**Kick-off: personal mini centrifuge with two rotors**

Molecular biology labs want a small centrifuge at every seat. It brings droplets down in tubes before the next pipetting step, in spins of up to 30 s.

**Ware.** One rotor takes eight 1.5 or 2 ml tubes (10.8 mm body, 13 mm rim, up to 3.5 g filled), or eight 0.5 ml tubes. The other takes four strips of eight 0.2 ml tubes at 9 mm pitch. Users load opposite pairs. Whatever is not in use must be kept in the machine.

**Targets**
- At least 1,600 g at the tips of the 1.5 ml tubes.
- Drive off before the lid's edge has risen 5 mm; rotor at rest within 1.5 s of release.
- A loose 2 ml tube at full speed stays inside.
- Closed size at most 160 mm wide, 210 mm long and 130 mm high, over everything that sticks out.
- At most 1.2 kg with its cord.
- Lid opens with one finger, at most 10 N, for 30,000 openings.
- Rotors change and come out of store without tools, at most 25 N.
- 4 to 40 °C; wiped with water and 70% ethanol; a spill on the deck must not reach the electrics.
- 100 to 240 V, IEC 60320 C8 inlet, double insulated.

**Volume and cost.** 20,000 a year, at a factory cost under 45 euros, complete with both rotors.

**Means.** We assemble and test in house and have a machine shop and a print room. Regular suppliers cover castings, sheet metal, plastics, rubber, springs, turned parts, electronics and catalogue drives.

## Design

## What a full rotor asks

Tube tips 48 mm from the axis need √(1,600 × 9.81 / 0.048) = 572 rad/s, about 5,460 rpm. I choose 6,000 rpm (628 rad/s), which gives 1,930 g.

A filled 2 ml tube has its weight near 34 mm radius. It pulls outward with 0.0035 × 628² × 0.034 = 47 N. Whether the ABS rotor bears eight such pulls is still to be worked out, then proved by an overspeed spin. If a tube comes loose it flies at 21 m/s with 0.8 J, and the lid must take that.

## Fitting it into 160 × 210 × 130 mm

| Choice | Option | Sized at the limits | Result |
|---|---|---|---|
| Tube angle | 40° from upright | tips sweep 96 mm | chosen |
| | lying flat in holes | a 41 mm capped tube must be drawn inward, clear of the hub, so tips sweep 172 mm | too wide |
| Drive | rotor on the motor's shaft | uses the motor's bearings | chosen |
| | belt from a motor beside it | adds a spindle, two bearings and two pulleys | loses on cost |
| Motor height | face 6 mm above the deck, inside the ring of tubes | 114 mm high | chosen |
| | motor and plate wholly under the deck | about 123 mm; rotor 9 mm further from its bearing | fits, but more overhang |
| Spare rotor | in the underside | uses the height beside the motor | chosen |
| | flat tray at the side | 145 + 60 = 205 mm | too wide |
| Lid safety | switch and electric brake | one microswitch and a resistor | chosen |
| | solenoid lock | adds an actuator and its control | loses on cost |

The 0.5 ml tubes need eight loose adapters. Four of these are stowed behind the motor's well and four beside it, where they reach 58.5 mm to each side. With rubber and wall outside them, the case is 145 mm wide.

## One hub for two rotors

The brass hub is 14 mm across, with two flats 12 mm apart. The flats drive, a 0.55° taper centres, and the hub's top sets the height. Two moulded fingers in each rotor hook under a 45° flank and stay bent by 0.12 mm, which pulls the rotor down. The same slope lets a firm pull free them, so no nut or tool is needed. The hub's 3.16 mm bore is pressed on the 3.175 mm shaft.

The tube rotor hangs tubes by their rims in 11.1 mm holes. Eight webs tie its hem to its dish, because a part load in opposite pairs pulls the rotor oval. The strip rotor has two sloping wings with 16 holes each.

## Letting an uneven load spin

The motor hangs from a steel plate on three silicone columns. Hung mass is about 0.25 kg and vertical stiffness about 23 N/mm, so it bounces at √(23,000 / 0.25) = 303 rad/s, or 2,900 rpm. That is under half of running speed. I estimate rocking resonances near 1,300 and 3,200 rpm, to be tested. Posts inside the columns limit sway to 1 mm at the plate.

A rubber collar covers the motor. The hub's slinger overhangs the collar's raised lip, and a 2.5 mm kerb round the deck's hole stops liquid that creeps under the collar.

A second kerb, as high, curves across the deck behind the latch. Without it a spill would run off the deck's front into the latch's slots and the lever's window. With it the spill leaves the deck to either side of both, where the ledge below falls away. The kerb stays clear of the thinned part of the deck, which bends with the latch.

## Opening, cutting off and braking

The latch is a tongue moulded in the housing, 17 mm wide and about 1.1 mm thick near its root, thinning to 1.0 mm. This saves a separate latch and its spring. The deck round the root is thinned to 1.3 mm to share the bend. The catch holds the lid's lip by 0.85 mm. The paddle lands on a sill, which limits the bend. I estimate 16 MPa at release and up to 26 MPa at the corners on the stop. Whether the ABS takes that 30,000 times must be worked out from its fatigue curve; if it does not, the tongue must be longer or the sill higher.

The lid's rim pushes down an acetal lever, which works a changeover microswitch. Shut, the switch feeds the motor. Released, it puts the motor across a brake resistor. The lever turns 4.3° on a leaf 0.8 mm thick and 8 mm long: 0.4 × 0.075 / 8 = 0.4% strain.

The motor turns 9,000 rpm at 24 V, so a regulated 17.6 V gives 6,600 rpm unloaded and about 6,150 loaded. A fixed voltage needs no speed sensor.

## An underside that does four jobs

One rubber slab is feet, ballast, store and outer bottom. A plastic bottom with steel ballast, separate feet and clips would do the same with more pieces. Rubber cheeks pinch the adapters, and lips hold the strip rotor.

Soft NBR gives way and can burn, so a rigid flame-retardant floor lies above it. The motor's end reaches below the floor, and a plain hole there would leave only the rubber to close the case. So the floor dips under the motor in a cup 1.5 mm thick. The rubber below the cup is stepped down 1.6 mm between the feet, so the cup costs no height. The floor's sleeves pass through the rubber and carry the pull of the case screws.

## Materials and processes

| Piece | Material | Process | What it asks |
|---|---|---|---|
| Housing | ABS V0 | injection moulding | 2.2 mm wall, draft, cored posts, slides for the latch and the hinge holes |
| Lid | PC | injection moulding, polished | hinge bores formed by blades from both halves, a lifter for the lip |
| Floor | ABS V0 | injection moulding | drafted sleeves and motor cup |
| Both rotors | ABS | injection moulding | central gate for balance |
| Adapter | PP | injection moulding | one tapered core pin |
| Switch lever | acetal | injection moulding | gate in the thick arm, so melt runs along the leaf |
| Base, collar | NBR | compression moulding | small undercuts that strip off |
| Isolators | silicone | compression moulding | the same |
| Motor plate | galvanised steel | progressive die | holes clear of bends |
| Hub | brass | turning, then milled flats | bore, taper and groove in one chucking |
| Lever spring | stainless wire | coiling | closed ends |
| Boards | FR4 | etched, placed, soldered | mains apart from low voltage |

At 20,000 a year the moulds are spread thinly enough to let the plastic carry latch, snaps and hinges.

Bought: size 540 brushed motor, thermal cut-out, microswitch, C8 inlet, rocker switch, spring post, hinge pins, screws and washers.

## Order of assembly

1. Screw the plate to the motor, press on the hub and fit the isolators.
2. Screw this unit into the housing from below; snap in the collar from above.
3. Fit the lever, its spring and the power board.
4. Fit the inlet with its board, then the rocker, and solder its tags to that board; connect the harnesses.
5. Screw in the floor, lay on the base and drive four screws.
6. Set the lid and press in its pins. Stow the strip rotor and adapters; snap on the tube rotor.

## Check against the brief

The model that follows still lacks a place for the tube rotor, the key at the lid's edge, the guard over the power board and the thermal cut-out with its leads. All hold up its release. So does the lid lock, which it lacks too, if the assessment asks for it.

| Target | Verdict |
|---|---|
| Ware | Holes met: eight of 11.1 mm, eight adapters, 32 of 6.1 mm at 9 mm pitch. Storage missed in part: the strip rotor and adapters are stowed, but the tube rotor has no place while the strip rotor runs. The pocket must take either rotor; the tube rotor is 81 mm across, so the case grows and must be laid out anew within the size limit |
| 1,600 g | Calculated 1,930 g at 6,000 rpm, 1,740 g at 5% less; speed under load to be tested |
| Drive off within 5 mm | Met: the lever's whole stroke is under 4 mm at the lid's edge |
| Rest within 1.5 s | To be tested; estimate about 1 s |
| Loose tube held | Missed by the sum: 0.8 J on 2 mm PC and on a latch that bites 0.85 mm, while the lid's front gives 1 mm to 4 N and so slips off at ½ × 4 × 0.85² = 1.4 mJ. Its edge must be keyed to the housing against outward push, then tested |
| Size | Met only as modelled: 145 × 187 × 114 mm, over paddle and rocker; still open for the larger case that takes either rotor |
| 1.2 kg | Estimate about 1.0 kg with cord as modelled; the larger case is to be weighed |
| Opening under 10 N | To be tested; estimate 3 to 6 N |
| 30,000 openings | Not shown: the latch's fatigue sum comes first, then a test on first mouldings |
| Rotor handling under 25 N | To be tested; estimates 9 to 15 N off the hub, 15 to 22 N out of store |
| Temperature, wiping, spills | Spills missed in part: the second kerb leads them past the latch's slots and the lever's window, but what lands in front of it can still run into both. A guard inside, clear of the lever and its spring, has to be worked out to keep this off the power board. The rest is to be tested, above all ethanol on the PC lid and spills behind the kerb |
| Supply | C8 inlet provided; the power board's isolated converter and all insulation to be tested, above all at the floor's cup round the motor's end |
| Cost | Not costed: suppliers' prices and our assembly time must be summed against the 45 euros before release; served by the moulded latch, direct drive, fixed voltage, switch-and-brake safety and one-piece base |

Trade-offs I accept, except that the lid lock and the thermal cut-out stay open:
- The lid can be lifted while the rotor is still slowing. This needs a safety assessment to IEC 61010-2-020. If the brake alone does not pass, the solenoid lock must be added, at its cost, with a stop button that starts the brake, since a locked lid cannot.
- Nothing senses imbalance; the user must load pairs.
- The chamber is not sealed against aerosol.
- The case has no vents, so it suits short runs only. A thermal cut-out on the motor must end a run that is left on or stalls, and leave the brake working, so it belongs in the feed ahead of the lid switch. Its seat on the motor and its leads to the power board have to be worked out; until then this need is missed.
- The ABS rotors cannot be autoclaved.
- The machine must be emptied and turned over to reach the stored ware.

design.py (build123d, millimetres) builds the pieces and their assembly, and ends with product, the parts list, where each made piece names the folder of its shop programs. Its other words: bodies: what moves as one, the first standing still; joins: how the copies of a body hold; joints: a tree, each at 0 in the pose drawn; after: joints that move first; holds_by: the pair that keeps a setting, or hand, or load; loose: taken away before the rest moves; lifted: off the floor for this move; stops: copies that meet at the end of a range; followers: pushed along until they touch; springs: their two ends; order: each copy with the way it comes from, and how far; show: about six seconds of the product at work; comes_out: pulls right out; along: threaded on before the wire is fixed; tube: a soft hose that may be pinched shut; prop: only held or worked on; flexes: a piece that bends as the hinge; limbs: a latch, tab or flap that bends as part of its piece; yearly: how many are made in a year; spec: the ratings, loads, sizes and flows of such a product; harnesses: wires and cables with their ends, holds and runs, cut to length. Part 1 of 2:

FILE: design.py
"""Personal mini centrifuge: 6000 rpm, a rotor for eight microtubes and one for four PCR strips."""
from functools import cache
from math import atan2, cos, radians, sin, tan

from build123d import *


UP = (Align.CENTER, Align.CENTER, Align.MIN)
DOWN = (Align.CENTER, Align.CENTER, Align.MAX)
DRAFT, POST_DRAFT = tan(radians(1)), tan(radians(0.6))

# Case. The spindle stands on the z axis; a row is (z, half width, front y, y of the egg's tail).
EGG = [(0.52, 0.062), (0.725, 0.14), (0.885, 0.245), (1, 0.48), (0.95, 0.66), (0.77, 0.825), (0.49, 0.94)]
BAND, BAND_STEP = (0.485, 0.053), 1.2  # the raised band up the front
WALL, RIM_Z, DECK_Z, BACK_Y = 2.2, 6, 54.5, 66
SKIRT_ROWS = ((RIM_Z, 72.5, -102, 101), (DECK_Z, 68.5, -91.5, 88))
DECK_ROWS = ((34, 67.3, -93.2, 88), (DECK_Z, 63.5, -86.5, 84))
LEDGE_Z = 39.5
LEDGE = [(-84, LEDGE_Z), (-66, 37.2), (-45, 35), (-23, 38.2), (-4, 43.8), (20, 50.2), (41, 53), (60, 54.6), (80, 55.2)]
PORCH_HALF, PORCH_Y = 41, 75.2  # the rear step that carries hinge, inlet and switch
DECK_HOLE_D, KERB_W, KERB_H = 50, 1.5, 2.5  # the kerb keeps spills out of the case
SPILL_R, SPILL_Y = 43, -100  # a second kerb curves behind the latch's thinned root
PIN_D, PIN_L, PIN_Y, PIN_Z = 2, 32, 70.5, 58
PIN_HOLE, LUG_CORE_L = PIN_D - 0.02, 18
LUG_R, LUG_END, KNUCKLE_R, KNUCKLE_X = 3.2, 40, 3, (12.3, 28.7)
TONGUE_W, TONGUE_Y, TONGUE_Z, TONGUE_LEAN = 17, -87.1, 52, tan(radians(18.5))
TONGUE_T, KNEE_T, KNEE_Z = 1.2, 1.05, 42  # the tongue tapers from root to knee, for an even stress
RELIEF_R, RELIEF_T = 19, 1.3  # deck and wall are thinned round the tongue's root and share its bend
NOTCH_W, NOTCH_Z, PADDLE_Y, PADDLE_T = 20.6, 35.4, -106, 2  # the paddle lands on the notch's sill before the tongue is overbent
CATCH_W, CATCH_Y, CATCH_Z = 9.4, -91.8, 42.5
CATCH_SLOPE, CATCH_BITE, CATCH_PLAY = tan(radians(20)), 0.85, 0.25  # slope and play let the catch swing out
LEVER_X, LEVER_W, LEVER_Z, NOSE_Y, NOSE_SLANT = -26.5, 6, 43, -88.3, tan(radians(22))
FLEX_Y, FLEX_L, FLEX_T, ARM_W, ARM_T, CUP_H = -40, 8, 0.8, 14, 3, 1
PRESSER_W, PRESSER_Y, PRESSER_SLOT = 4.6, -49, 1.2
LEVER_SCREWS, LEVER_POST_D = [(x, -31) for x in (-23.5, -39.5)], 4.9
PORT_Z, PORT_H = 28, 13
PORTS = (INLET_X, INLET_W), (ROCKER_X, ROCKER_W) = (-22.5, 22), (22.5, 19.4)
CASE_SCREWS = [(s * x, y) for x, y in ((45, 47), (43, -59)) for s in (1, -1)]
FLOOR_T, FLOOR_SCREW, POST_D, PILOT_D = 2, (0, 65.5), 5.9, 2.35
RIBS = [(0, 0), (0, 180), (-40, -76), (-40, -104)]  # y of the fan's centre and heading; they back the floor's edge

# Lid, drawn shut
LID_WALL, LID_OPEN = 2, 92
LID_ROWS = ((33, 70.2, -95.7, 91), (44, 69.2, -92.9, 89.5), (55, 67.3, -89, 87), (66, 64.3, -83.5, 82.5), (77, 59.5, -75.5, 75.5),
            (88, 52.5, -65, 66), (98, 43, -52.5, 53.5), (105.5, 32, -39, 39.5), (110.5, 21, -25.5, 26), (113.2, 10.5, -12.5, 13), (114, 1.5, -2, 2))
LID_BACK_LEAN, LID_BACK_WALL = 8, 3.2
HEEL_L, GUSSET_W = PORCH_Y - PIN_Y, 3.6  # the open lid's stop
LIP_W, LIP_Y, GUIDE_X = 13, CATCH_Y + CATCH_BITE, 14

# Drive
MOTOR_Z, MOTOR_D, MOTOR_L, MOTOR_BOSS_D, MOTOR_BOSS_H = 60.5, 35.8, 50, 13, 4.5
SHAFT_D, SHAFT_L, MOTOR_SCREW_X, MOTOR_TAB_X, MOTOR_TAB_L = 3.175, 13, 12.5, 11.8, 6
TAG_X, TAG_Z = MOTOR_TAB_X + MOTOR_TAB_L - 1.2, MOTOR_Z - MOTOR_L - 1.2
PLATE_T, PLATE_R, BEND_R, LEG_W, LEG_DROP = 1.2, 18, 1.2, 15, 16
MOUNT_R, MOUNT_ANGLES, MOUNT_POST_D = 31, (90, 210, 330), 6
ISOLATOR_HOLE, ISOLATOR_L, ISOLATOR_WALL, ISOLATOR_LIP, WASHER_D, WASHER_T = 10.2, 10, 1, 1.5, 9, 0.8
FOOT_Z = MOTOR_Z - LEG_DROP
MOUNTS = [(MOUNT_R * cos(radians(a)), MOUNT_R * sin(radians(a))) for a in MOUNT_ANGLES]
HUB_Z, HUB_D, HUB_L, HUB_BORE, HUB_FLATS, FLAT_L = 81, 14, 15, 3.16, 12, 10.3
HUB_LEAD, HUB_TAPER, GROOVE_Z, GROOVE_D, NECK_D = 2, 0.55, 8, 12.8, 10
SLINGER_D, SLINGER_Z, SLINGER_T = 19, 10.5, 1
BORE_L, BORE_LEAD = MOTOR_Z + SHAFT_L - (HUB_Z - HUB_L) - 0.1, 0.4  # the shaft's end lands in the drill's point and sets the height

# Collar and rotors; a rotor's origin is the roof of its socket, which lies on the hub
COLLAR_R, COLLAR_TOP_R, COLLAR_H, COLLAR_BORE, COLLAR_LIP = 37.2, 16.5, 12.3, 14, 1.3
SOCKET_R, SOCKET_WALL, SOCKET_L, SOCKET_PLAY, CHEEK_W, ROOF = 7.1, 1.3, 10, 0.04, 11.2, 2
FINGER_W, FINGER_T, FINGER_TIP, HOOK_R, HOOK_PRELOAD = 4.8, 1.35, 1, 6.5, 0.12
DIMPLE_D, BUTTON_R, BUTTON_Z = 2, 5.5, ROOF + 0.3
TILT, PLACES, ROTOR_TURN = 40, 8, 214.5
FIRST_PLACE, WEB_T, WEB_ROOT_R = 180 / PLACES, 1.5, 0.8  # a web lies on each axis of the socket, the holes between the webs
DISH_R, DISH_T, CROWN_R, SHOULDER_Z, ROTOR_R = 29.3, 3, 32.8, 10, 40.5
SEAT_R, SEAT_Z, TUBE_HOLE = 22.3, 8, 11.1  # tube 1.5 and tube 2 hole
TUBE_D, TUBE_RIM_D, TUBE_L = 10.8, 13, 38.4  # tube 1.5, length under the rim
STRIP_L, STRIP_T, STRIP_FLOOR, WING_L, WING_ROWS = 73, 3, 12.5, 20.5, (6.8, 15.8)
DOME_D, DOME_H, DOME_Z = 23, 10, 4.5  # the dome's height over the hub keeps the tubes' tips 3 off the collar
STRIP_Z = DOME_Z - DOME_H
WING = Pos(0, STRIP_FLOOR, STRIP_Z) * Rot(X=TILT)
STRIP_PITCH, STRIP_HOLE, STRIP_LEAD = 9, 6.1, 0.5  # pitch 9, tube 0.2 hole
ADAPTER_L, ADAPTER_RIM, ADAPTER_BORE = 25, 3.5, 8.1  # tube 0.5 hole

# Base
BASE_Z, BASE_TOP, FRAME_Z, WELL_Z, WELL_R = 4.5, 17, 1.5, 6.4, 25
CUP_T, STEP_Z = 1.5, 2.9  # the floor's cup under the motor, and the rubber's underside below it
FLOOR_TOP = BASE_TOP + FLOOR_T
SLEEVE_D, SCREW_SEAT_Z = 6.8, 9  # the floor's sleeves carry the screws' pull through the rubber
FEET = [(54, 37), (-54, 37), (0, -90)]
STUDS = [(s * x, y) for s in (1, -1) for x, y in ((6, 65.5), (18, 65.5), (30, 65.5), (58.5, 24), (60, -25.5), (58, -37), (54.5, -48),
                                                    (51.5, -57.5), (45.5, -67), (40.5, -74.5), (23.5, -86), (14, -90))]
FRAMES = [(0, 43, 64), (44, 1.5, 35), (-44, 1.5, 35)]  # x, y, length
FRAME_W, BAY_PITCH, BAY_W, BAY_Z = 34, 16, 14, 7.7
BAYS = [(s * x, y + d * BAY_PITCH / 2, s) for x, y in ((29, FRAMES[0][1]), (58.5, FRAMES[1][1])) for s in (1, -1) for d in (1, -1)]
STORE_Y, STORE_Z, STORE_WALL = -48.5, 8.7, 2
STORE_TOP = STORE_Z - STRIP_Z + STRIP_T

# Boards
BOARD_Z, BOARD_T = 24.5, 1.6
BOARD_TOP = BOARD_Z + BOARD_T
BOARD_OUTLINE = [(s * x, y) for s in (1, -1) for x, y in ((37.5, -81), (37.5, -53), (57, -53), (57, -8), (30, -8), (30, -22))[::s]]
BOARD_SCREWS = [(-51, -13), (-9.5, -70), (28, -70), (51, -13)]
BOARD_PEGS, PEG_D = [(-16, -78), (16, -78)], 2.4
SWITCH_Y, SWITCH_L, SWITCH_H, SWITCH_T, SWITCH_FOOT, SWITCH_PINS = -70.3, 19.8, 10.2, 6.4, 2.9, (-8, 0.8, 8)
PLUNGER_X, PLUNGER_H, PLUNGER_GAP, PLUNGER_PUSH = -2.5, 1.6, 0.2, 0.9
SWITCH_X = LEVER_X - PLUNGER_X
SPRING_Y, SPRING_D, SPRING_WIRE, SPRING_COILS, SPRING_FREE = -78, 4.5, 0.4, 12, 17.5
SPRING_L = LEVER_Z - ARM_T - BOARD_TOP
INLET_DEPTH, INLET_PITCH, ROCKER_PITCH = 16, 8.6, 7
INLET_BOARD_OUTLINE = [(-32, -6), (35, -6), (35, 17), (-32, 17)]
INLET_TAGS, ROCKER_TAGS = (INLET_X + INLET_PITCH / 2, INLET_X - INLET_PITCH / 2), (ROCKER_X, ROCKER_X + ROCKER_PITCH)
INLET_SLOT, ROCKER_SLOT = (3.5, 1), (5.4, 1.2)


def egg(z, half, front, tail, step=BAND_STEP):
    """The case's plan at one height, with the band standing out of its front."""
    length, step = tail - front, step * half / 70
    side = [(u * half, front + v * length) for u, v in EGG]
    x, y = BAND[0] * half + step / 2, front + BAND[1] * length - step
    with BuildSketch(Plane.XY.offset(z)) as plan:
        with BuildLine():
            Spline(*side, (0, tail), *[(-u, v) for u, v in side[::-1]])
            Line(side[0], (x, y))
            ThreePointArc((x, y), (0, front), (-x, y))
            Line((-x, y), (-side[0][0], side[0][1]))
        make_face()
    return plan.sketch


def tapered(rows, inset, z0, z1, step=BAND_STEP):
    """The straight-sided body through two rows, from z0 to z1."""
    low, high = rows
    ends = [[a + (b - a) * (z - low[0]) / (high[0] - low[0]) for a, b in zip(low, high)] for z in (z0, z1)]
    with BuildPart() as body:
        loft([egg(z, half - inset, front + inset, tail - inset, step) for z, half, front, tail in ends], ruled=True)
    return body.part


def across(points, width, x=0):
    """A (y, z) outline drawn out along x."""
    with BuildPart() as prism:
        with BuildSketch(Plane.YZ.offset(x - width / 2)):
            Polygon(*points, align=None)
        extrude(amount=width, dir=(1, 0, 0))
    return prism.part


def turned(points):
    """An (r, z) outline revolved about z."""
    with BuildPart() as ring:
        with BuildSketch(Plane.XZ):
            Polygon(*points, align=None)
        revolve()
    return ring.part


def above_ledge(lift):
    """All that lies over the wavy seam of housing and lid."""
    with BuildPart() as above:
        with BuildSketch(Plane.YZ.offset(-90)):
            with BuildLine():
                seam = [(y, z + lift) for y, z in LEDGE]
                Spline(*seam, tangents=((1, 0), (1, 0)))
                Polyline(seam[-1], (seam[-1][0], 130), (-120, 130), (-120, seam[0][1]), seam[0])
            make_face()
        extrude(amount=180, dir=(1, 0, 0))
    return above.part


@cache
def case_form(inset=0):
    """The housing's outside; with an inset, the room in it, open below."""
    z0, z1 = RIM_Z - (1 if inset else 0), DECK_Z - inset
    with BuildPart() as form:
        add(skirt_form(inset, z0, z1))
        add(above_ledge(-inset) - tapered(DECK_ROWS, inset, 30, 60, 0.3), mode=Mode.SUBTRACT)
    return form.part


def skirt_form(inset, z0, z1):
    """The egg, cut square at the back, with the porch behind it."""
    back = lambda y, z: y - inset + (DECK_Z - z) * DRAFT
    with BuildPart() as form:
        add(tapered(SKIRT_ROWS, inset, z0, z1))
        split(bisect_by=Plane((0, back(BACK_Y, z0), z0), z_dir=(0, -1, -DRAFT)))
        fillet([e for e in form.faces().sort_by(Axis.Y)[-1].edges() if abs(e.center().X) > 30], 6 - inset)
        for z in (z0, z1):
            with BuildSketch(Plane.XY.offset(z)):
                with Locations((0, back(PORCH_Y, z))):
                    RectangleRounded(2 * back(PORCH_HALF, z), 20, max(3 - inset, 0.6), align=(Align.CENTER, Align.MAX))
        loft(ruled=True)
    return form.part


def nose_outline(gap, end):
    """The switch lever's plan; its nose follows the wall."""
    w = LEVER_W / 2 + gap
    return [(-w, NOSE_Y - gap + w * NOSE_SLANT), (w, NOSE_Y - gap - w * NOSE_SLANT), (w, end), (-w, end)]


def switch_window():
    with BuildPart() as window:
        with BuildSketch(Plane((LEVER_X, 0, LEVER_Z + 0.1))):
            Polygon(*nose_outline(0.4, -76), align=None)
        extrude(amount=-20, taper=-1)
    return window.part


def port_notch(x, width, y0=PORCH_Y - 4, y1=PORCH_Y + 3):
    """A cut-out in the rear wall, open to the rim."""
    top, w = PORT_Z + PORT_H / 2, width / 2
    with BuildPart() as notch:
        with BuildSketch(Plane.XZ.offset(-y1)):
            Polygon((x - w - 0.3, RIM_Z - 1), (x + w + 0.3, RIM_Z - 1), (x + w, top), (x - w, top), align=None)
        extrude(amount=y1 - y0)
    return notch.part


def boss(z, d):
    """A drafted post from z up into the deck."""
    top = DECK_Z - WALL / 2
    return turned([(0, z), (d / 2, z), (d / 2 + (top - z) * POST_DRAFT, top), (0, top)])


def cored(z, d):
    """A drafted pilot hole up a post; it goes on into the deck against sink."""
    top = DECK_Z - 0.7 * WALL
    return turned([(0, z), (d / 2 + 0.3, z), (d / 2, z + 0.5), (d / 2 - (top - z) * POST_DRAFT, top), (0, top)])


def cone_seat(z, depth):
    """The end of a lever post, and its cup in the lever."""
    r = LEVER_POST_D / 2
    return turned([(0, z), (r, z), (r - depth / 2, z - depth), (0, z - depth)])


def moat(d):
    """Thins the deck round a post's root against sink."""
    z = DECK_Z - WALL
    return turned([(0, z), (d / 2 + 2, z), (d / 2 + 0.8, z + 0.5), (0, z + 0.5)])


def tongue_face(z):
    return TONGUE_Y - (TONGUE_Z - z) * TONGUE_LEAN


def lug_core():
    """Hollows the long hinge lug from below"""
    with BuildPart() as core:
        with BuildSketch(Plane((0, PIN_Y, DECK_Z - WALL - 1))):
            Rectangle(LUG_CORE_L, 2.8)
        extrude(amount=8.1, taper=1)
    return core.part


def tongue_relief():
    """What is taken from the inside of deck and wall round the tongue's root"""
    top = DECK_Z - RELIEF_T
    patch = turned([(0, NOTCH_Z), (RELIEF_R + 3.3, NOTCH_Z), (RELIEF_R + 3, top - 1), (RELIEF_R, top), (0, top)])
    return Pos(Y=TONGUE_Y) * patch & tapered(DECK_ROWS, RELIEF_T, 30, 60, 0.3)


def latch_notch():
    """The opening for tongue and paddle; the slots beside the tongue end round."""
    r = (NOTCH_W - TONGUE_W) / 4
    with BuildPart() as notch:
        add(across([(-110, NOTCH_Z - 0.2), (-80, NOTCH_Z + 0.2), (-80, TONGUE_Z - r), (-110, TONGUE_Z - r)], NOTCH_W))
        with BuildSketch(Plane.XZ.offset(80)):
            with Locations((0, TONGUE_Z - r)), GridLocations(TONGUE_W + 2 * r, 0, 2, 1):
                Circle(r)
        extrude(amount=30)
    return notch.part


def spill_kerb():
    """Leads spills on the deck to both sides, past the latch's slots and the lever's window"""
    r = SPILL_R
    ring = turned([(r, -0.5), (r + KERB_W, -0.5), (r + KERB_W - 0.2, KERB_H), (r + 0.2, KERB_H)])
    return Pos(0, SPILL_Y, DECK_Z) * ring & tapered(DECK_ROWS, 0.3, 30, 60, 0.3)


def make_housing():
    face = tongue_face
    with BuildPart() as housing:
        add(case_form())
        add(case_form(WALL), mode=Mode.SUBTRACT)
        with Locations((0, 0, DECK_Z)):
            r = DECK_HOLE_D / 2
            Cylinder(r, 3 * WALL, mode=Mode.SUBTRACT)
            add(turned([(r, 0), (r + KERB_W, 0), (r + KERB_W - 0.2, KERB_H), (r + 0.2, KERB_H)]))
        add(spill_kerb())
        # hinge: a lug at each end and a long one between the knuckles
        inner, outer = KNUCKLE_X[0] - 0.3, KNUCKLE_X[1] + 0.3
        for x0, x1 in ((-LUG_END, -outer), (-inner, inner), (outer, LUG_END)):
            with BuildPart() as lug:
                with BuildSketch(Plane(((x0 + x1) / 2, PIN_Y, DECK_Z))):
                    Rectangle(x1 - x0, 2 * LUG_R)
                extrude(amount=PIN_Z + LUG_R - DECK_Z, taper=1)
                fillet(lug.edges().filter_by(Axis.X).group_by(Axis.Z)[-1], LUG_R - 0.4)
        add(lug_core(), mode=Mode.SUBTRACT)
        with Locations((0, PIN_Y, PIN_Z)):
            Cylinder(PIN_HOLE / 2, 2 * LUG_END, rotation=(0, 90, 0), mode=Mode.SUBTRACT)
        # latch: a thin tongue with its catch rib and paddle
        add([tongue_relief(), latch_notch()], mode=Mode.SUBTRACT)
        low = LEDGE_Z - PADDLE_T
        root = ((TONGUE_T, TONGUE_Z - 1.8), (1.4, TONGUE_Z - 0.9), (1.4, TONGUE_Z + 1.4), (0.6, TONGUE_Z + 2.3), (-0.25, TONGUE_Z - 0.9), (0, TONGUE_Z - 2))
        add(across([(face(z) + depth, z) for depth, z in ((0, low), (2, low), (2, KNEE_Z - 2.8), (KNEE_T, KNEE_Z), *root)], TONGUE_W))
        under, over = CATCH_Z - 2 * CATCH_SLOPE, CATCH_Z + 1.5
        add(across([(CATCH_Y, CATCH_Z), (CATCH_Y + 2, under), (face(over) + 0.3, over), (CATCH_Y + 0.8, over - 0.3), (CATCH_Y + 0.2, CATCH_Z + 0.6)], CATCH_W))
        with BuildPart():
            with BuildSketch(Plane((0, PADDLE_Y + 20, low))):
                SlotOverall(40, TONGUE_W, rotation=90)
            extrude(amount=PADDLE_T)
            add(across([(PADDLE_Y - 1, low + 0.2), (face(low) + 0.5, low), (face(LEDGE_Z) + 0.5, LEDGE_Z), (PADDLE_Y - 1, LEDGE_Z - 0.2)], NOTCH_W), mode=Mode.INTERSECT)
        add([switch_window(), *(port_notch(*port) for port in PORTS)], mode=Mode.SUBTRACT)
        # posts for floor, board, lever and motor
        with BuildSketch(Plane.XY.offset(FOOT_Z + PLATE_T + ISOLATOR_LIP + 0.6)):  # ribs stop the isolators when the rotor is pulled off
            with PolarLocations(MOUNT_R, len(MOUNTS), MOUNT_ANGLES[0]):
                Rectangle(1.3, 13)
        extrude(amount=5, taper=-0.6)
        for places, z, d, nose, pilot in ((LEVER_SCREWS, LEVER_Z, LEVER_POST_D, CUP_H, 1.8), (MOUNTS, FOOT_Z - ISOLATOR_L, MOUNT_POST_D, 0, PILOT_D),
                                          ([*CASE_SCREWS, *BOARD_SCREWS, FLOOR_SCREW], BOARD_TOP, POST_D, 0, PILOT_D)):
            with Locations(*places):
                if places != MOUNTS:
                    add(moat(d), mode=Mode.SUBTRACT)
                add(boss(z, d))
                if nose:
                    add(cone_seat(z, nose))
                add(cored(z - nose, pilot), mode=Mode.SUBTRACT)
        with Locations(*BOARD_PEGS):  # they guide the board before its post meets the lever's spring
            add(boss(FLOOR_TOP + 0.5, PEG_D))
        with BuildPart():
            for y, heading in RIBS:
                with BuildSketch(Plane((0, y, FLOOR_TOP))):
                    Rectangle(80, 1.2, rotation=heading, align=(Align.MIN, Align.CENTER))
                extrude(amount=33, taper=-0.5)
            add(case_form(WALL / 2), mode=Mode.INTERSECT)
            add(tapered(((RIM_Z, 64, -90, 88), (DECK_Z, 63, -89, 87)), 0, RIM_Z, DECK_Z), mode=Mode.SUBTRACT)
    return housing.part


@cache
def dome_form(inset=0):
    """The lid's outside, cut flat at the back; with an inset, the room under it. The back wall thickens toward the hinge."""
    plans = []
    for k, (z, half, front, tail) in enumerate(LID_ROWS):
        below, above = LID_ROWS[max(k - 1, 0)], LID_ROWS[min(k + 1, len(LID_ROWS) - 1)]
        lean = atan2(below[1] - above[1], above[0] - below[0])
        side = inset * cos(lean)
        plans.append(egg(z - inset * sin(lean), half - side, front + side, tail - side))
    with BuildPart() as dome:
        loft(plans)
        split(bisect_by=Plane((0, BACK_Y - inset * LID_BACK_WALL / LID_WALL, DECK_Z), z_dir=(0, -1, -tan(radians(LID_BACK_LEAN - inset)))))
        fillet(dome.faces().filter_by(GeomType.PLANE).sort_by(Axis.Y)[-1].edges().sort_by(Axis.Z)[-1], 5 - inset)
    return dome.part


def pin_slots(way):
    """Two slots from below (-1) and one from above (1) make each knuckle's bore."""
    x0, x1 = KNUCKLE_X
    third, r = (x1 - x0) / 3, PIN_D / 2 + 0.1
    with BuildPart() as slots:
        for k in (1,) if way > 0 else (0, 2):
            with BuildSketch(Plane.YZ.offset(x0 + k * third)):
                with BuildLine():
                    Polyline((PIN_Y - r, PIN_Z), (PIN_Y - r - 0.1, PIN_Z + way * 5), (PIN_Y + r + 0.1, PIN_Z + way * 5), (PIN_Y + r, PIN_Z))
                    ThreePointArc((PIN_Y - r, PIN_Z), (PIN_Y, PIN_Z - way * r), (PIN_Y + r, PIN_Z))
                make_face()
            extrude(amount=third, dir=(1, 0, 0))
        mirror(about=Plane.YZ)
    return slots.part


def catch_groove():
    """The room over the lid's lip."""
    y, lip = CATCH_Y - 0.15, lambda y: (y, CATCH_Z - CATCH_PLAY - (y - CATCH_Y) * CATCH_SLOPE)
    return across([lip(y), lip(y + 3), (y + 3, CATCH_Z + 3.4), (y + 0.4, CATCH_Z + 1.2)], LIP_W)


def lid_guides():
    """Two pads ride on the housing's wall beside the catch and set its bite. The lid may be up to 0.7 short, never long: the dome gives 1 mm to 4 N"""
    with BuildPart() as pads:
        add([across([(-95, LEDGE_Z), (-88, LEDGE_Z), (-87.6, TONGUE_Z), (-95, TONGUE_Z)], 2, s * GUIDE_X) for s in (1, -1)])
        add(dome_form(LID_WALL / 2), mode=Mode.INTERSECT)
        add(tapered(DECK_ROWS, -0.05, 30, 60, 0.3), mode=Mode.SUBTRACT)
    return pads.part


def make_lid():
    x0, x1 = KNUCKLE_X
    heel = lambda up: (PIN_Y + PIN_Z - DECK_Z - up * tan(radians(LID_OPEN - 90)), PIN_Z + up)  # lands on the porch and stops the open lid
    with BuildPart() as lid:
        add(dome_form())
        add(dome_form(LID_WALL), mode=Mode.SUBTRACT)
        add(lid_guides())
        add(across([(CATCH_Y - 0.7, LEDGE_Z), (LIP_Y, CATCH_Z - 0.8), (LIP_Y, CATCH_Z), (CATCH_Y - 0.7, CATCH_Z)], LIP_W))  # the lip and its lead-in
        add(above_ledge(0.1), mode=Mode.INTERSECT)
        with BuildSketch(Plane.YZ.offset(x0), Plane.YZ.offset(-x1)):
            with Locations((PIN_Y, PIN_Z)):
                Circle(KNUCKLE_R)
            Polygon((BACK_Y - 1.2, PIN_Z - 2.7), (PIN_Y, PIN_Z - 2.7), heel(1), heel(HEEL_L), (PIN_Y + 1.6, PIN_Z + HEEL_L),
                    (PIN_Y + 1.3, PIN_Z + 1), (BACK_Y - 1.2, PIN_Z + 1), align=None)
        extrude(amount=x1 - x0, dir=(1, 0, 0))
        gusset = [(BACK_Y - 2, PIN_Z), (PIN_Y + 2, PIN_Z), (PIN_Y + 2, PIN_Z + HEEL_L), (BACK_Y - 2, PIN_Z + HEEL_L + 2)]
        add([across(gusset, GUSSET_W, s * x) for s in (1, -1) for x in (x0 + GUSSET_W / 2, x1 - GUSSET_W / 2)])
        add([pin_slots(-1), pin_slots(1), catch_groove()], mode=Mode.SUBTRACT)
    return lid.part


def trough(length):
    """The strip rotor's floor and wings."""
    c, s = cos(radians(TILT)), sin(radians(TILT))
    y, z = STRIP_FLOOR + WING_L * c, STRIP_Z + WING_L * s
    half = [(STRIP_FLOOR + STRIP_T * tan(radians(TILT / 2)), STRIP_Z - STRIP_T), (y + STRIP_T * s, z - STRIP_T * c), (y, z), (STRIP_FLOOR, STRIP_Z)]
    return across(half + [(-u, v) for u, v in half[::-1]], length)


def store_pocket(wall, z0):
    """The stowed strip rotor's room from z0 up, grown by a wall."""
    top = STORE_TOP + wall
    half = [(STRIP_FLOOR + 1.3 + wall / 3 + (top - z) / tan(radians(TILT)), z) for z in (z0, top)]
    return across([(STORE_Y + s * y, z) for s in (1, -1) for y, z in half[::s]], STRIP_L + 1 + 2 * wall)


def motor_well(wall=0):
    """The room for the motor's end and its leads; with a wall, the outside of the cup round it"""
    top = WELL_R + 1.13 * wall
    return turned([(0, WELL_Z - wall), (16 + 0.23 * wall, WELL_Z - wall), (20.5 + 0.73 * wall, WELL_Z + 2.2 - 0.76 * wall),
                   (top, BASE_TOP), (top, FLOOR_TOP), (0, FLOOR_TOP)])


def make_base():
    """A thick slab: its weight steadies the centrifuge."""
    lip = STORE_TOP - STRIP_T
    with BuildPart() as base:
        add([skirt_form(WALL + 1.5, BASE_Z, RIM_Z), skirt_form(WALL + 0.2, RIM_Z, BASE_TOP)])
        for x, width in PORTS:  # tongues shut the cut-outs under inlet and switch
            add(across([(PORCH_Y - 4, RIM_Z), (PORCH_Y + 0.8, RIM_Z), (PORCH_Y + 0.6, BASE_TOP), (PORCH_Y - 4, BASE_TOP)], width, x))
        with Locations(*[(x, y, 0.5) for x, y in STUDS]):
            Cone(3.3, 3.6, BASE_Z, align=UP)
        with Locations(*FEET):
            add(turned([(0, 0), (4, 0), (4.1, 2), (5.3, 2), (5.4, 0), (7.4, 0), (7.8, BASE_Z + 1), (0, BASE_Z + 1)]))
        with Locations((0, 4.4, STEP_Z)):
            Box(54, 44, 3, align=UP)  # the step under the floor's cup
        with Locations((0, 3.5, STEP_Z)):
            Box(51, 27, 0.6, mode=Mode.SUBTRACT)  # recess for the rating label
        # adapter bays, each with two cheeks that pinch the sleeve
        for x, y, length in FRAMES:
            with BuildSketch(Plane((x, y, FRAME_Z))):
                RectangleRounded(length, FRAME_W, 2)
            extrude(amount=15)
            with Locations((x, y, 0)), GridLocations(0, BAY_PITCH, 1, 2):
                Box(length - 4.5, BAY_W, BAY_Z + TUBE_RIM_D / 2 + 0.3, align=UP, mode=Mode.SUBTRACT)
        with Locations(*[(x - s * 13.5, y, FRAME_Z) for x, y, s in BAYS]):
            Box(18, BAY_W, 14, align=UP)
            Box(18, TUBE_D - 0.8, BAY_Z - FRAME_Z, align=UP, mode=Mode.SUBTRACT)
            with Locations((0, 0, BAY_Z - FRAME_Z)):
                Cylinder(TUBE_D / 2 - 0.05, 18, rotation=(0, 90, 0), mode=Mode.SUBTRACT)
        add(motor_well(CUP_T + 0.1), mode=Mode.SUBTRACT)  # takes the floor's cup
        # pocket for the strip rotor, with a lip at each end of its floor
        add(store_pocket(STORE_WALL, BASE_TOP - 1))
        add(store_pocket(0, BASE_Z), mode=Mode.SUBTRACT)
        with Locations((0, STORE_Y)):
            Hole(SOCKET_R + SOCKET_WALL + 1)  # takes its socket
        with BuildSketch(Plane.XZ.offset(-STORE_Y)):
            x = STRIP_L / 2
            Polygon((x + 0.3, BASE_Z), (x + 1, BASE_Z), (x + 1, lip), (x - 1.2, lip), (x - 1.2, lip - 1.5), align=None)
            mirror(about=Plane.YZ)
        extrude(amount=5, both=True)
        with Locations(*[Location((x, y, BASE_Z), (180, 0, 0)) for x, y in CASE_SCREWS]):
            CounterBoreHole(SLEEVE_D / 2, WASHER_D / 2 + 0.25, SCREW_SEAT_Z - BASE_Z - 0.4)  # the washer squeezes the rubber before it meets the sleeve
    return base.part


def make_floor():
    """The rigid, flame-retardant bottom of the mains room; its tongues are the fourth side of the cut-outs for inlet and switch"""
    r, back = SLEEVE_D / 2, PORCH_Y + (DECK_Z - BASE_TOP) * DRAFT
    plan = skirt_form(WALL + 0.2, BASE_TOP, FLOOR_TOP).faces().sort_by(Axis.Z)[-1]
    with BuildPart() as floor:
        extrude(plan, amount=-FLOOR_T)
        add(store_pocket(STORE_WALL + FLOOR_T, BASE_TOP))
        add(store_pocket(STORE_WALL + 0.1, BASE_TOP), mode=Mode.SUBTRACT)
        add(motor_well(CUP_T))  # the cup closes the floor under the motor
        add(motor_well(), mode=Mode.SUBTRACT)
        with BuildSketch(Plane((0, back, BASE_TOP))):
            for x, width in PORTS:
                with Locations((x, 0)):
                    Rectangle(width + 0.1, WALL, align=(Align.CENTER, Align.MAX))
        extrude(amount=PORT_Z - PORT_H / 2 - BASE_TOP, taper=1)
        with Locations(*[(x, back - WALL, BASE_TOP) for x, _ in PORTS]):
            Box(ROCKER_W - 0.2, 2, FLOOR_T, align=UP)
        with Locations(*CASE_SCREWS):
            add(turned([(0, SCREW_SEAT_Z), (r - 0.1, SCREW_SEAT_Z), (r, BASE_TOP), (r - 0.15, BOARD_TOP), (0, BOARD_TOP)]))
            add(turned([(0, SCREW_SEAT_Z), (1.75, SCREW_SEAT_Z), (1.55, BOARD_TOP), (0, BOARD_TOP)]), mode=Mode.SUBTRACT)
        with Locations(FLOOR_SCREW):
            add(turned([(0, BASE_TOP), (4.9, BASE_TOP), (4.7, BOARD_TOP), (0, BOARD_TOP)]))
            add(turned([(0, BASE_TOP), (3.3, BASE_TOP), (3.1, BOARD_Z), (1.6, BOARD_Z), (1.6, BOARD_TOP), (0, BOARD_TOP)]), mode=Mode.SUBTRACT)
    return floor.part


def make_collar():
    neck, bore, top = DECK_HOLE_D / 2, COLLAR_BORE / 2, COLLAR_H + COLLAR_LIP
    slope = (COLLAR_H - 1.2) / (COLLAR_R - COLLAR_TOP_R)
    under = lambda r, depth=1.5: (r, (COLLAR_R - r) * slope + 1.2 - depth)
    with BuildPart() as collar:
        with BuildSketch(Plane.XZ):  # the lip round the bore stands under the hub's slinger
            Polygon((COLLAR_R, 0), (COLLAR_R, 1.2), (COLLAR_TOP_R, COLLAR_H), (bore + 1.4, COLLAR_H + 0.4), (bore + 1.1, top), (bore, top), (bore, COLLAR_H),
                    (bore + 1.6, COLLAR_H - 0.9), under(COLLAR_TOP_R - 0.3), under(COLLAR_R - 2), (COLLAR_R - 2, 0), align=None)
            Polygon((neck - 1.8, -WALL - 2), (neck - 0.4, -WALL - 2), (neck + 0.7, -WALL - 0.5), (neck + 0.7, -WALL), (neck, -WALL),
                    under(neck, 2.8), under(neck + 1.2, 0.9), under(neck - 1.8, 0.7), align=None)  # neck and lip snap through the deck
        revolve()
    return collar.part


def blade(width, z):
    """A slab along x that thickens upward from z by the draft."""
    low, high = width / 2, width / 2 + 20 * POST_DRAFT
    return across([(-low, z), (low, z), (high, z + 20), (-high, z + 20)], 2 * ROTOR_R)


def gate_dimple(z):
    """Left where the sprue is drilled off."""
    return turned([(0, z - 0.3 * DIMPLE_D), (DIMPLE_D / 2, z), (0, z)])


def hook_ramp(r):
    """A point of the hook's back, drawn free: it lies HOOK_PRELOAD inside the flank of the hub's groove, and so pulls the rotor down."""
    return r, r + HOOK_PRELOAD - HUB_D / 2 - GROOVE_Z


def hub_radius(z):
    return HUB_D / 2 - (GROOVE_Z + z) * tan(radians(HUB_TAPER))


def at_fingers(points):
    """An (x, z) outline as wide as a finger, on both sides of the socket."""
    with BuildPart() as pair:
        with BuildSketch(Plane.XZ):
            Polygon(*points, align=None)
        extrude(amount=FINGER_W, both=True)
        mirror(about=Plane.YZ)
        add(blade(FINGER_W, -SOCKET_L), mode=Mode.INTERSECT)
    return pair.part


def hook_windows():
    """Openings in the strip rotor's dome, over the hooks."""
    return at_fingers([(4.7, DOME_Z + 1), (4.9, hook_ramp(HOOK_R)[1]), hook_ramp(HOOK_R), hook_ramp(SOCKET_R), (SOCKET_R + 0.13, DOME_Z + 1)])


def socket():
    """Both rotors' coupling: the hub's taper centres two cheeks, its flats drive them, and two fingers hook into its groove"""
    r, out = SOCKET_R, SOCKET_R + SOCKET_WALL
    with BuildPart() as sleeve:
        add(turned([(0, -SOCKET_L), (out, -SOCKET_L), (out + 0.12, 0), (0, 0)]))
        with BuildSketch():
            Circle(hub_radius(0) + SOCKET_PLAY / 2)
            Rectangle(2 * out, HUB_FLATS + SOCKET_PLAY, mode=Mode.INTERSECT)
        extrude(amount=-SOCKET_L, taper=-HUB_TAPER, mode=Mode.SUBTRACT)
        with Locations((0, 0, -SOCKET_L)):
            Cone(r + 0.4, r - 1.6, 2, align=UP, mode=Mode.SUBTRACT)  # lead-in
        add(blade(CHEEK_W, -SOCKET_L), rotation=(0, 0, 90), mode=Mode.INTERSECT)
        add(at_fingers([(r, 0), hook_ramp(r), hook_ramp(HOOK_R), (HOOK_R + 0.02, 1.1 - SOCKET_L), (r + 0.1, -SOCKET_L), (r + FINGER_TIP, -SOCKET_L), (r + FINGER_T, 0)]))
    return sleeve.part


def tube_seats():
    """Where each tube's rim lies on the dish; z runs up the tube."""
    return [Rot(Z=FIRST_PLACE + k * 360 / PLACES) * Pos(SEAT_R, 0, SEAT_Z) * Rot(Y=-TILT) for k in range(PLACES)]


def dish(r, depth=0):
    """A point of the tube rotor's cone, or so deep under it."""
    return r, SEAT_Z + (r - SEAT_R) * tan(radians(TILT)) + (0.1 - depth) / cos(radians(TILT))


def make_tube_rotor():
    top = dish(DISH_R)[1]
    foot = lambda z, depth: (SEAT_R + (z - dish(SEAT_R, depth)[1]) / tan(radians(TILT)), z)
    with BuildPart() as rotor:
        with BuildSketch(Plane.XZ) as section:
            Polygon((0, 0), (ROTOR_R, 0), (ROTOR_R - 0.1, 1.7),
                    (CROWN_R + 1.2, SHOULDER_Z), (CROWN_R + 0.3, SHOULDER_Z + 0.4), (CROWN_R, top), (DISH_R, top), foot(ROOF, 0),
                    (BUTTON_R, ROOF), (BUTTON_R - 0.3, BUTTON_Z), (0, BUTTON_Z), align=None)
            fillet(section.vertices().group_by(Axis.Y)[-1], 1.5)
            for corner, radius in (((ROTOR_R, 1.7), 2.5), ((CROWN_R + 1.2, SHOULDER_Z), 1.5)):
                fillet(section.vertices().sort_by_distance(corner)[0], radius)
        revolve()
        with BuildPart(mode=Mode.PRIVATE) as pocket:  # the webs between the pockets tie hem to dish and keep a partly loaded rotor round
            with BuildSketch(Plane.XZ) as hollow:
                Polygon(foot(-2, DISH_T), dish(30.5, DISH_T), (ROTOR_R - 3.3, 1), (ROTOR_R - 3, -2), align=None)
                fillet(hollow.vertices().sort_by(Axis.Y)[2:], 2)
            revolve(revolution_arc=360 / PLACES)
            with Locations(Rot(), Rot(Z=360 / PLACES)):
                add(blade(WEB_T, -3), mode=Mode.SUBTRACT)
            sides = pocket.faces().filter_by(GeomType.PLANE).sort_by(Axis.Z)[1:]
            fillet(sides.edges().filter_by_position(Axis.Z, -1, top), WEB_ROOT_R)
        with PolarLocations(0, PLACES):
            add(pocket.part, mode=Mode.SUBTRACT)
        with BuildPart(mode=Mode.PRIVATE) as rib:  # a pair on the skirt cradles each spinning tube
            with BuildSketch(Plane.XZ):
                Polygon((ROTOR_R - 6.5, 0.5), (ROTOR_R - 1.2, 0.5), (31.5, 11.5), align=None)
            extrude(amount=2, both=True)
            add(blade(1.8, 0), mode=Mode.INTERSECT)
        with PolarLocations(0, PLACES, FIRST_PLACE), GridLocations(0, 5, 1, 2):
            add(rib.part)
        with Locations(*tube_seats()):
            Cylinder(TUBE_HOLE / 2, 40, mode=Mode.SUBTRACT)
            Cone(TUBE_RIM_D / 2 + 0.1, TUBE_RIM_D / 2 + 1.6, 1.5, align=UP, mode=Mode.SUBTRACT)  # flat seat for the rim
        add(socket())
        add(gate_dimple(BUTTON_Z), mode=Mode.SUBTRACT)
    return rotor.part


def strip_holes():
    """The mouths of one wing's holes; z runs up the tube."""
    return [WING * Pos((k - 3.5) * STRIP_PITCH, row) for row in WING_ROWS for k in range(8)]


def make_strip_rotor():
    r, under, hole = DOME_D / 2, STRIP_Z - STRIP_T, STRIP_HOLE / 2
    with BuildPart() as rotor:
        add(trough(STRIP_L))
        draft(rotor.faces().filter_by(Axis.X), Plane.XY.offset(under), 0.6)
        fillet([e for e in rotor.edges() if abs(e.length - STRIP_T) < 0.01], 3.5)
        with BuildSketch(Plane.XZ) as dome:
            Polygon((0, under), (STRIP_FLOOR - 0.1, STRIP_Z), (r, STRIP_Z), (r - 1.1, DOME_Z), (0, DOME_Z), align=None)
            for z, radius in ((DOME_Z, 5), (STRIP_Z, 0.8)):
                fillet(dome.vertices().sort_by_distance((r, z))[0], radius)
        revolve()
        add(turned([(0, under), (r - 1.6, under), (r - 1.9, 0), (3.6, 0), (3.4, DOME_Z - ROOF), (0, DOME_Z - ROOF)]), mode=Mode.SUBTRACT)
        add(gate_dimple(DOME_Z), mode=Mode.SUBTRACT)
        with Locations((r + 3.5, 0, STRIP_Z)):  # the small ring beside the dome
            add(turned([(0.7, 0), (1, -0.2), (1.5, -0.2), (1.8, 0)]), mode=Mode.SUBTRACT)
        with PolarLocations(0, 2), Locations(*strip_holes()):
            add(turned([(0, -STRIP_T - 0.1), (hole, -STRIP_T - 0.1), (hole, -STRIP_LEAD), (hole + STRIP_LEAD + 0.1, 0.1), (0, 0.1)]), mode=Mode.SUBTRACT)
        add(socket())
        add(hook_windows(), mode=Mode.SUBTRACT)
    return rotor.part


def make_adapter():
    bore, body, rim = ADAPTER_BORE / 2, TUBE_D / 2, TUBE_RIM_D / 2  # outside as tube 1.5
    with BuildPart() as adapter:
        with BuildSketch(Plane.XZ):
            Polygon((bore + 0.6, 0), (bore + 0.1, -0.5), (bore - 0.12, -ADAPTER_L), (body - 0.2, -ADAPTER_L), (body, -ADAPTER_RIM),
                    (rim, -ADAPTER_RIM), (rim - 0.05, -0.6), (rim - 0.6, 0), align=None)
        revolve()
    return adapter.part


def make_switch_lever():
    """An arm on a leaf hinge."""
    y0, y1, pad_y, w = FLEX_Y - FLEX_L / 2, FLEX_Y + FLEX_L / 2, LEVER_SCREWS[0][1], ARM_W / 2
    tip, face = SWITCH_Y - 2.9, BOARD_TOP + SWITCH_H + PLUNGER_H + PLUNGER_GAP - LEVER_Z
    screws = [(x - LEVER_X, y) for x, y in LEVER_SCREWS]
    with BuildPart() as lever:
        with BuildSketch() as plan:
            Polygon(*nose_outline(0, SPRING_Y - 1.5)[:3], (w, tip - 2), (w, pad_y + 4), (screws[1][0] - 4, pad_y + 4), (screws[1][0] - 4, pad_y - 4),
                    (-w, pad_y - 4), (-w, tip - 2), (-LEVER_W / 2, SPRING_Y - 1.5), align=None)
            fillet(plan.vertices(), 0.8)
        extrude(amount=-ARM_T, taper=1)
        with BuildSketch(Plane((0, PRESSER_Y, 0))):
            Rectangle(PRESSER_W + 2 * PRESSER_SLOT, PRESSER_Y - tip + PRESSER_SLOT, align=(Align.CENTER, Align.MAX))
            Rectangle(PRESSER_W, PRESSER_Y - tip, align=(Align.CENTER, Align.MAX), mode=Mode.SUBTRACT)
        extrude(amount=-ARM_T, taper=-0.6, mode=Mode.SUBTRACT)
        add(across([(-95, -1.8), (-84, -1.8), (-81, -ARM_T), (y0 - 1, -ARM_T), (y0, -FLEX_T), (y1, -FLEX_T), (y1 + 0.8, -ARM_T),
                    (y1 + 0.8, -4), (-95, -4)], 30), mode=Mode.SUBTRACT)
        for length, z in ((4.6, face), (1.2, face - PLUNGER_H + PLUNGER_PUSH)):  # pad and toe
            with BuildSketch(Plane((0, tip + 0.1, -ARM_T))):
                Rectangle(2.8, length, align=(Align.CENTER, Align.MIN))
            extrude(amount=z + ARM_T, taper=1)
        with Locations((0, SPRING_Y, -ARM_T)):  # the peg grips the spring's end coil and holds it straight while the board is fitted
            grip = SPRING_D / 2 - SPRING_WIRE + 0.04
            add(turned([(0, 0), (0, -6), (1.2, -6), (grip - 0.25, -1.6), (grip - 0.01, -1), (grip, 0)]))
        with Locations(*screws):
            Hole(1.25)
            add(cone_seat(0, CUP_H + 0.2), mode=Mode.SUBTRACT)  # the cups centre on the posts and aim the nose at its window
    return lever.part


def make_lever_spring():
    """Lifts the unlatched lid until the switch lets go"""
    with BuildPart() as spring:
        Cylinder(SPRING_D / 2, SPRING_L, align=UP)
        Hole(SPRING_D / 2 - SPRING_WIRE)
    return spring.part


def hub_outline():
    """(r, z) from the top down: lead-in, taper, groove, slinger and neck."""
    r, groove, under = HUB_D / 2, GROOVE_D / 2, -SLINGER_Z - SLINGER_T
    return [(r - HUB_LEAD, 0), (hub_radius(-HUB_LEAD), -HUB_LEAD), (r, -GROOVE_Z), (groove, groove - r - GROOVE_Z), (groove, -SLINGER_Z),
            (SLINGER_D / 2, -SLINGER_Z), (SLINGER_D / 2, under), (NECK_D / 2, under), (NECK_D / 2, -HUB_L)]


def make_drive_hub():
    """z = 0 is its top. The slinger overhangs the collar's lip, so that drips run off outside"""
    r, floor = HUB_BORE / 2, BORE_L - HUB_L
    with BuildPart() as hub:
        add(turned([(0, 0), *hub_outline(), (r + BORE_LEAD, -HUB_L), (r, BORE_LEAD - HUB_L), (r, floor), (0, floor + 0.3 * HUB_BORE)]))
        with GridLocations(0, HUB_FLATS + 4, 1, 2):
            Box(HUB_D, 4, FLAT_L, align=DOWN, mode=Mode.SUBTRACT)
    return hub.part


def make_motor_plate():
    """A disc on the motor's face with three cranked legs"""
    x, t = PLATE_R + BEND_R, PLATE_T
    with BuildPart() as leg:
        with BuildSketch(Plane.XZ) as section:
            Polygon((0, 0), (x, 0), (x, -LEG_DROP), (MOUNT_R, -LEG_DROP), (MOUNT_R, t - LEG_DROP), (x + t, t - LEG_DROP), (x + t, t), (0, t), align=None)
            for corner, r in (((x, 0), BEND_R), ((x + t, t - LEG_DROP), BEND_R), ((x + t, t), BEND_R + t), ((x, -LEG_DROP), BEND_R + t)):
                fillet(section.vertices().sort_by_distance(corner)[0], r)
        extrude(amount=LEG_W / 2, both=True)
        with Locations((MOUNT_R, 0, -LEG_DROP)):
            Cylinder(LEG_W / 2, t, align=UP)
            Cylinder(ISOLATOR_HOLE / 2, t, align=UP, mode=Mode.SUBTRACT)
    with BuildPart() as plate:
        Cylinder(PLATE_R - 0.5, t, align=UP)
        with Locations(*[Rot(Z=a) for a in MOUNT_ANGLES]):
            add(leg.part)
        Hole(MOTOR_BOSS_D / 2 + 0.1)
        with GridLocations(2 * MOTOR_SCREW_X, 0, 2, 1):
            Hole(1.7)
    return plate.part


def make_isolator():
    """A thin column of 45 Shore A; the motor plate sits in its groove at z = 0, and the post inside limits the sway"""
    post, groove, foot = MOUNT_POST_D / 2, ISOLATOR_HOLE / 2, ISOLATOR_LIP - ISOLATOR_L
    bore, lip, top = groove - ISOLATOR_WALL, groove + 1.3, PLATE_T + ISOLATOR_LIP
    with BuildPart() as isolator:
        with BuildSketch(Plane.XZ):
            Polygon((post, -ISOLATOR_L), (WASHER_D / 2, -ISOLATOR_L), (WASHER_D / 2, foot), (groove, -ISOLATOR_LIP), (lip, -ISOLATOR_LIP), (lip, 0),
                    (groove, 0), (groove, PLATE_T), (lip, PLATE_T), (lip - 0.8, top), (bore, top), (bore, -ISOLATOR_LIP),
                    (WASHER_D / 2 - ISOLATOR_WALL, foot), (post, foot), align=None)
        revolve()
    return isolator.part


def make_power_board():
    with BuildPart() as board:
        with BuildSketch() as outline:
            Polygon(*BOARD_OUTLINE, align=None)
            fillet(outline.vertices(), 1.5)
            with Locations(*BOARD_SCREWS):
                Circle(1.6, mode=Mode.SUBTRACT)
            with Locations(*BOARD_PEGS):
                Circle(PEG_D / 2 + 0.15, mode=Mode.SUBTRACT)
            with Locations((LEVER_X, SPRING_Y), *[(SWITCH_X + x, SWITCH_Y) for x in SWITCH_PINS]):
                Circle(0.75, mode=Mode.SUBTRACT)
        extrude(amount=BOARD_T)
    return board.part


def make_inlet_board():
    """Soldered on the tags of inlet and switch; it carries the fuse between them, so that no wire is unfused or hangs by solder"""
    with BuildPart() as board:
        with BuildSketch() as outline:
            Polygon(*INLET_BOARD_OUTLINE, align=None)
            fillet(outline.vertices(), 1.5)
            for tags, slot in ((INLET_TAGS, INLET_SLOT), (ROCKER_TAGS, ROCKER_SLOT)):
                with Locations(*[(x, 0) for x in tags]):
                    SlotOverall(*slot, rotation=90, mode=Mode.SUBTRACT)
        extrude(amount=BOARD_T)
    return board.part

# Bought parts

def make_tube():
    """Tube 1.5 with its cap shut; z = 0 under the rim."""
    r, rim, cone = TUBE_D / 2, TUBE_RIM_D / 2, 18 - TUBE_L
    with BuildPart() as tube:
        with BuildSketch(Plane.XZ) as section:
            Polygon((0, -TUBE_L), (2, -TUBE_L), (r, cone), (r, 0), (rim, 0), (rim, 1.2), (3.7, 1.2), (3.7, 0), (0, 0), (0, -0.8),
                    (r - 0.9, -0.8), (r - 0.9, cone), (1.3, 1.3 - TUBE_L), (0, 1.3 - TUBE_L), align=None)
            fillet(section.vertices().sort_by_distance((2, -TUBE_L))[0], 2)
        revolve()
        with BuildSketch(Plane.XY.offset(1.2)) as cap:
            Polygon((3, -5.6), (10, -2.6), (10, 2.6), (3, 5.6), align=None)
            fillet(cap.vertices().group_by(Axis.X)[-1], 3)
            Circle(rim)
            Circle(3.7, mode=Mode.SUBTRACT)
        extrude(amount=1.1)
        with BuildSketch(Plane.XZ):  # the folded hinge strap
            with Locations((-8, 2.2)):
                SlotOverall(5.4, 2)
                SlotOverall(4.4, 1, mode=Mode.SUBTRACT)
        extrude(amount=1.9, both=True)
    return tube.part


def make_motor():
    """Size 540; z = 0 is its face."""
    with BuildPart() as motor:
        Cylinder(MOTOR_D / 2, MOTOR_L - 7, align=DOWN)
        fillet(motor.edges().group_by(Axis.Z)[-1], 0.9)
        Cylinder(MOTOR_BOSS_D / 2, MOTOR_BOSS_H, align=UP)
        with GridLocations(2 * MOTOR_SCREW_X, 0, 2, 1):
            Cylinder(1.5, 8, mode=Mode.SUBTRACT)
        with Locations((0, 0, -12)), GridLocations(0, MOTOR_D, 1, 2):
            Box(12.5, 4, 12, mode=Mode.SUBTRACT)  # cooling windows
        with Locations((0, 0, -MOTOR_L)):
            Cylinder(MOTOR_D / 2 - 0.5, 7, align=UP)
            Cylinder(MOTOR_BOSS_D / 2, 3, align=DOWN)
        Hole(SHAFT_D / 2 + 0.02)
        x, z = MOTOR_TAB_X, TAG_Z - MOTOR_Z
        with BuildSketch(Plane.XZ):  # the solder tags are bent outward to clear the floor's cup
            Polygon((x - 0.2, -MOTOR_L), (x - 0.2, z - 0.2), (TAG_X, z - 0.2), (TAG_X, z + 0.2), (x + 0.2, z + 0.2), (x + 0.2, -MOTOR_L), align=None)
            mirror(about=Plane.YZ)
        extrude(amount=1.8, both=True)
    return motor.part


def make_motor_shaft():
    """Its rear end lies open, and stands on the anvil while the hub is pressed on."""
    with BuildPart() as shaft:
        with Locations((0, 0, SHAFT_L)):
            Cylinder(SHAFT_D / 2, SHAFT_L + MOTOR_L + 3, align=DOWN)
        chamfer(shaft.edges().group_by(Axis.Z)[-1], 0.2)
    return shaft.part


def make_ring(bore, outside, length):
    """A washer; the lock washer's split is left out"""
    return turned([(bore / 2, 0), (outside / 2, 0), (outside / 2, length), (bore / 2, length)])


def make_screw(d, length, head_d, head_h, point):
    with BuildPart() as screw:
        add(turned([(0, -length), (d / 2 - point / 2, -length), (d / 2, point - length), (d / 2, 0), (head_d / 2, 0), (head_d / 2, 0.55 * head_h),
                    (head_d / 3, head_h), (0, head_h)]))
        with Locations((0, 0, head_h)), PolarLocations(0, 2, angular_range=180):
            Box(head_d / 2, d / 4, head_h / 2, align=DOWN, mode=Mode.SUBTRACT)
    return screw.part


def make_motor_screw():
    """Button head M3 x 5."""
    with BuildPart() as screw:
        add(turned([(0, -5), (1.15, -5), (1.5, -4.65), (1.5, 0), (2.85, 0), (2.85, 0.25), (2.6, 0.65), (1.3, 1.65), (0, 1.65)]))
        with BuildSketch(Plane.XY.offset(0.6)):
            RegularPolygon(1, 6, major_radius=False)
        extrude(amount=2, mode=Mode.SUBTRACT)
    return screw.part


def make_hinge_pin():
    """It is drawn out by its head. The knurl under that, 2.2 across, bites into the end lug; drawn plain"""
    r = PIN_D / 2
    return turned([(0, -0.9), (r, -0.8), (r + 0.6, -0.4), (r + 0.6, 0), (r, 0), (r, PIN_L - 0.4), (r - 0.3, PIN_L), (0, PIN_L)])


def make_lid_switch():
    """Changeover microswitch 20 x 10, lying on z = 0 with its origin between the mounting holes."""
    top = SWITCH_H - SWITCH_FOOT
    with BuildPart() as case:
        with Locations((0, top - SWITCH_H / 2)):
            Box(SWITCH_L, SWITCH_H, SWITCH_T, align=UP)
        chamfer(case.edges().filter_by(Axis.Z), 0.4)
        with Locations((0, 0, SWITCH_T / 2)), GridLocations(9.5, 0, 2, 1):
            Cylinder(2.35 / 2, SWITCH_T, mode=Mode.SUBTRACT)
        with Locations((PLUNGER_X, top - 1, SWITCH_T / 2)):
            Cylinder(1.05, 2.4, rotation=(90, 0, 0), mode=Mode.SUBTRACT)  # the plunger's guide
        with BuildSketch(Plane((0, top - SWITCH_H / 2, SWITCH_T - 1.2))):
            Rectangle(SWITCH_L, SWITCH_H)
            Rectangle(SWITCH_L - 0.4, SWITCH_H - 0.4, mode=Mode.SUBTRACT)
        extrude(amount=0.15, mode=Mode.SUBTRACT)  # joint of case and cover
    return case.part


def make_spring_post():
    return turned([(0, -3), (0.7, -3), (0.7, 0), (1.7, 0), (1.7, 2), (1.2, 3), (0, 3)])


def make_switch_plunger():
    """It works the switch after 0.5 mm, with 1.5 N at most, and may go 1 mm."""
    with BuildPart() as plunger:
        with Locations(Location((PLUNGER_X, SWITCH_H - SWITCH_FOOT + PLUNGER_H, SWITCH_T / 2), (90, 0, 0))):
            Cylinder(1, PLUNGER_H + 1.2, align=UP)
        fillet(plunger.edges().group_by(Axis.Y)[-1], 0.4)
    return plunger.part


def make_switch_pins():
    with BuildPart() as pins:
        with Locations(*[(x, -SWITCH_FOOT, SWITCH_T / 2) for x in SWITCH_PINS]):
            Box(0.5, 3.5, 1.2, align=(Align.CENTER, Align.MAX, Align.CENTER))
    return pins.part
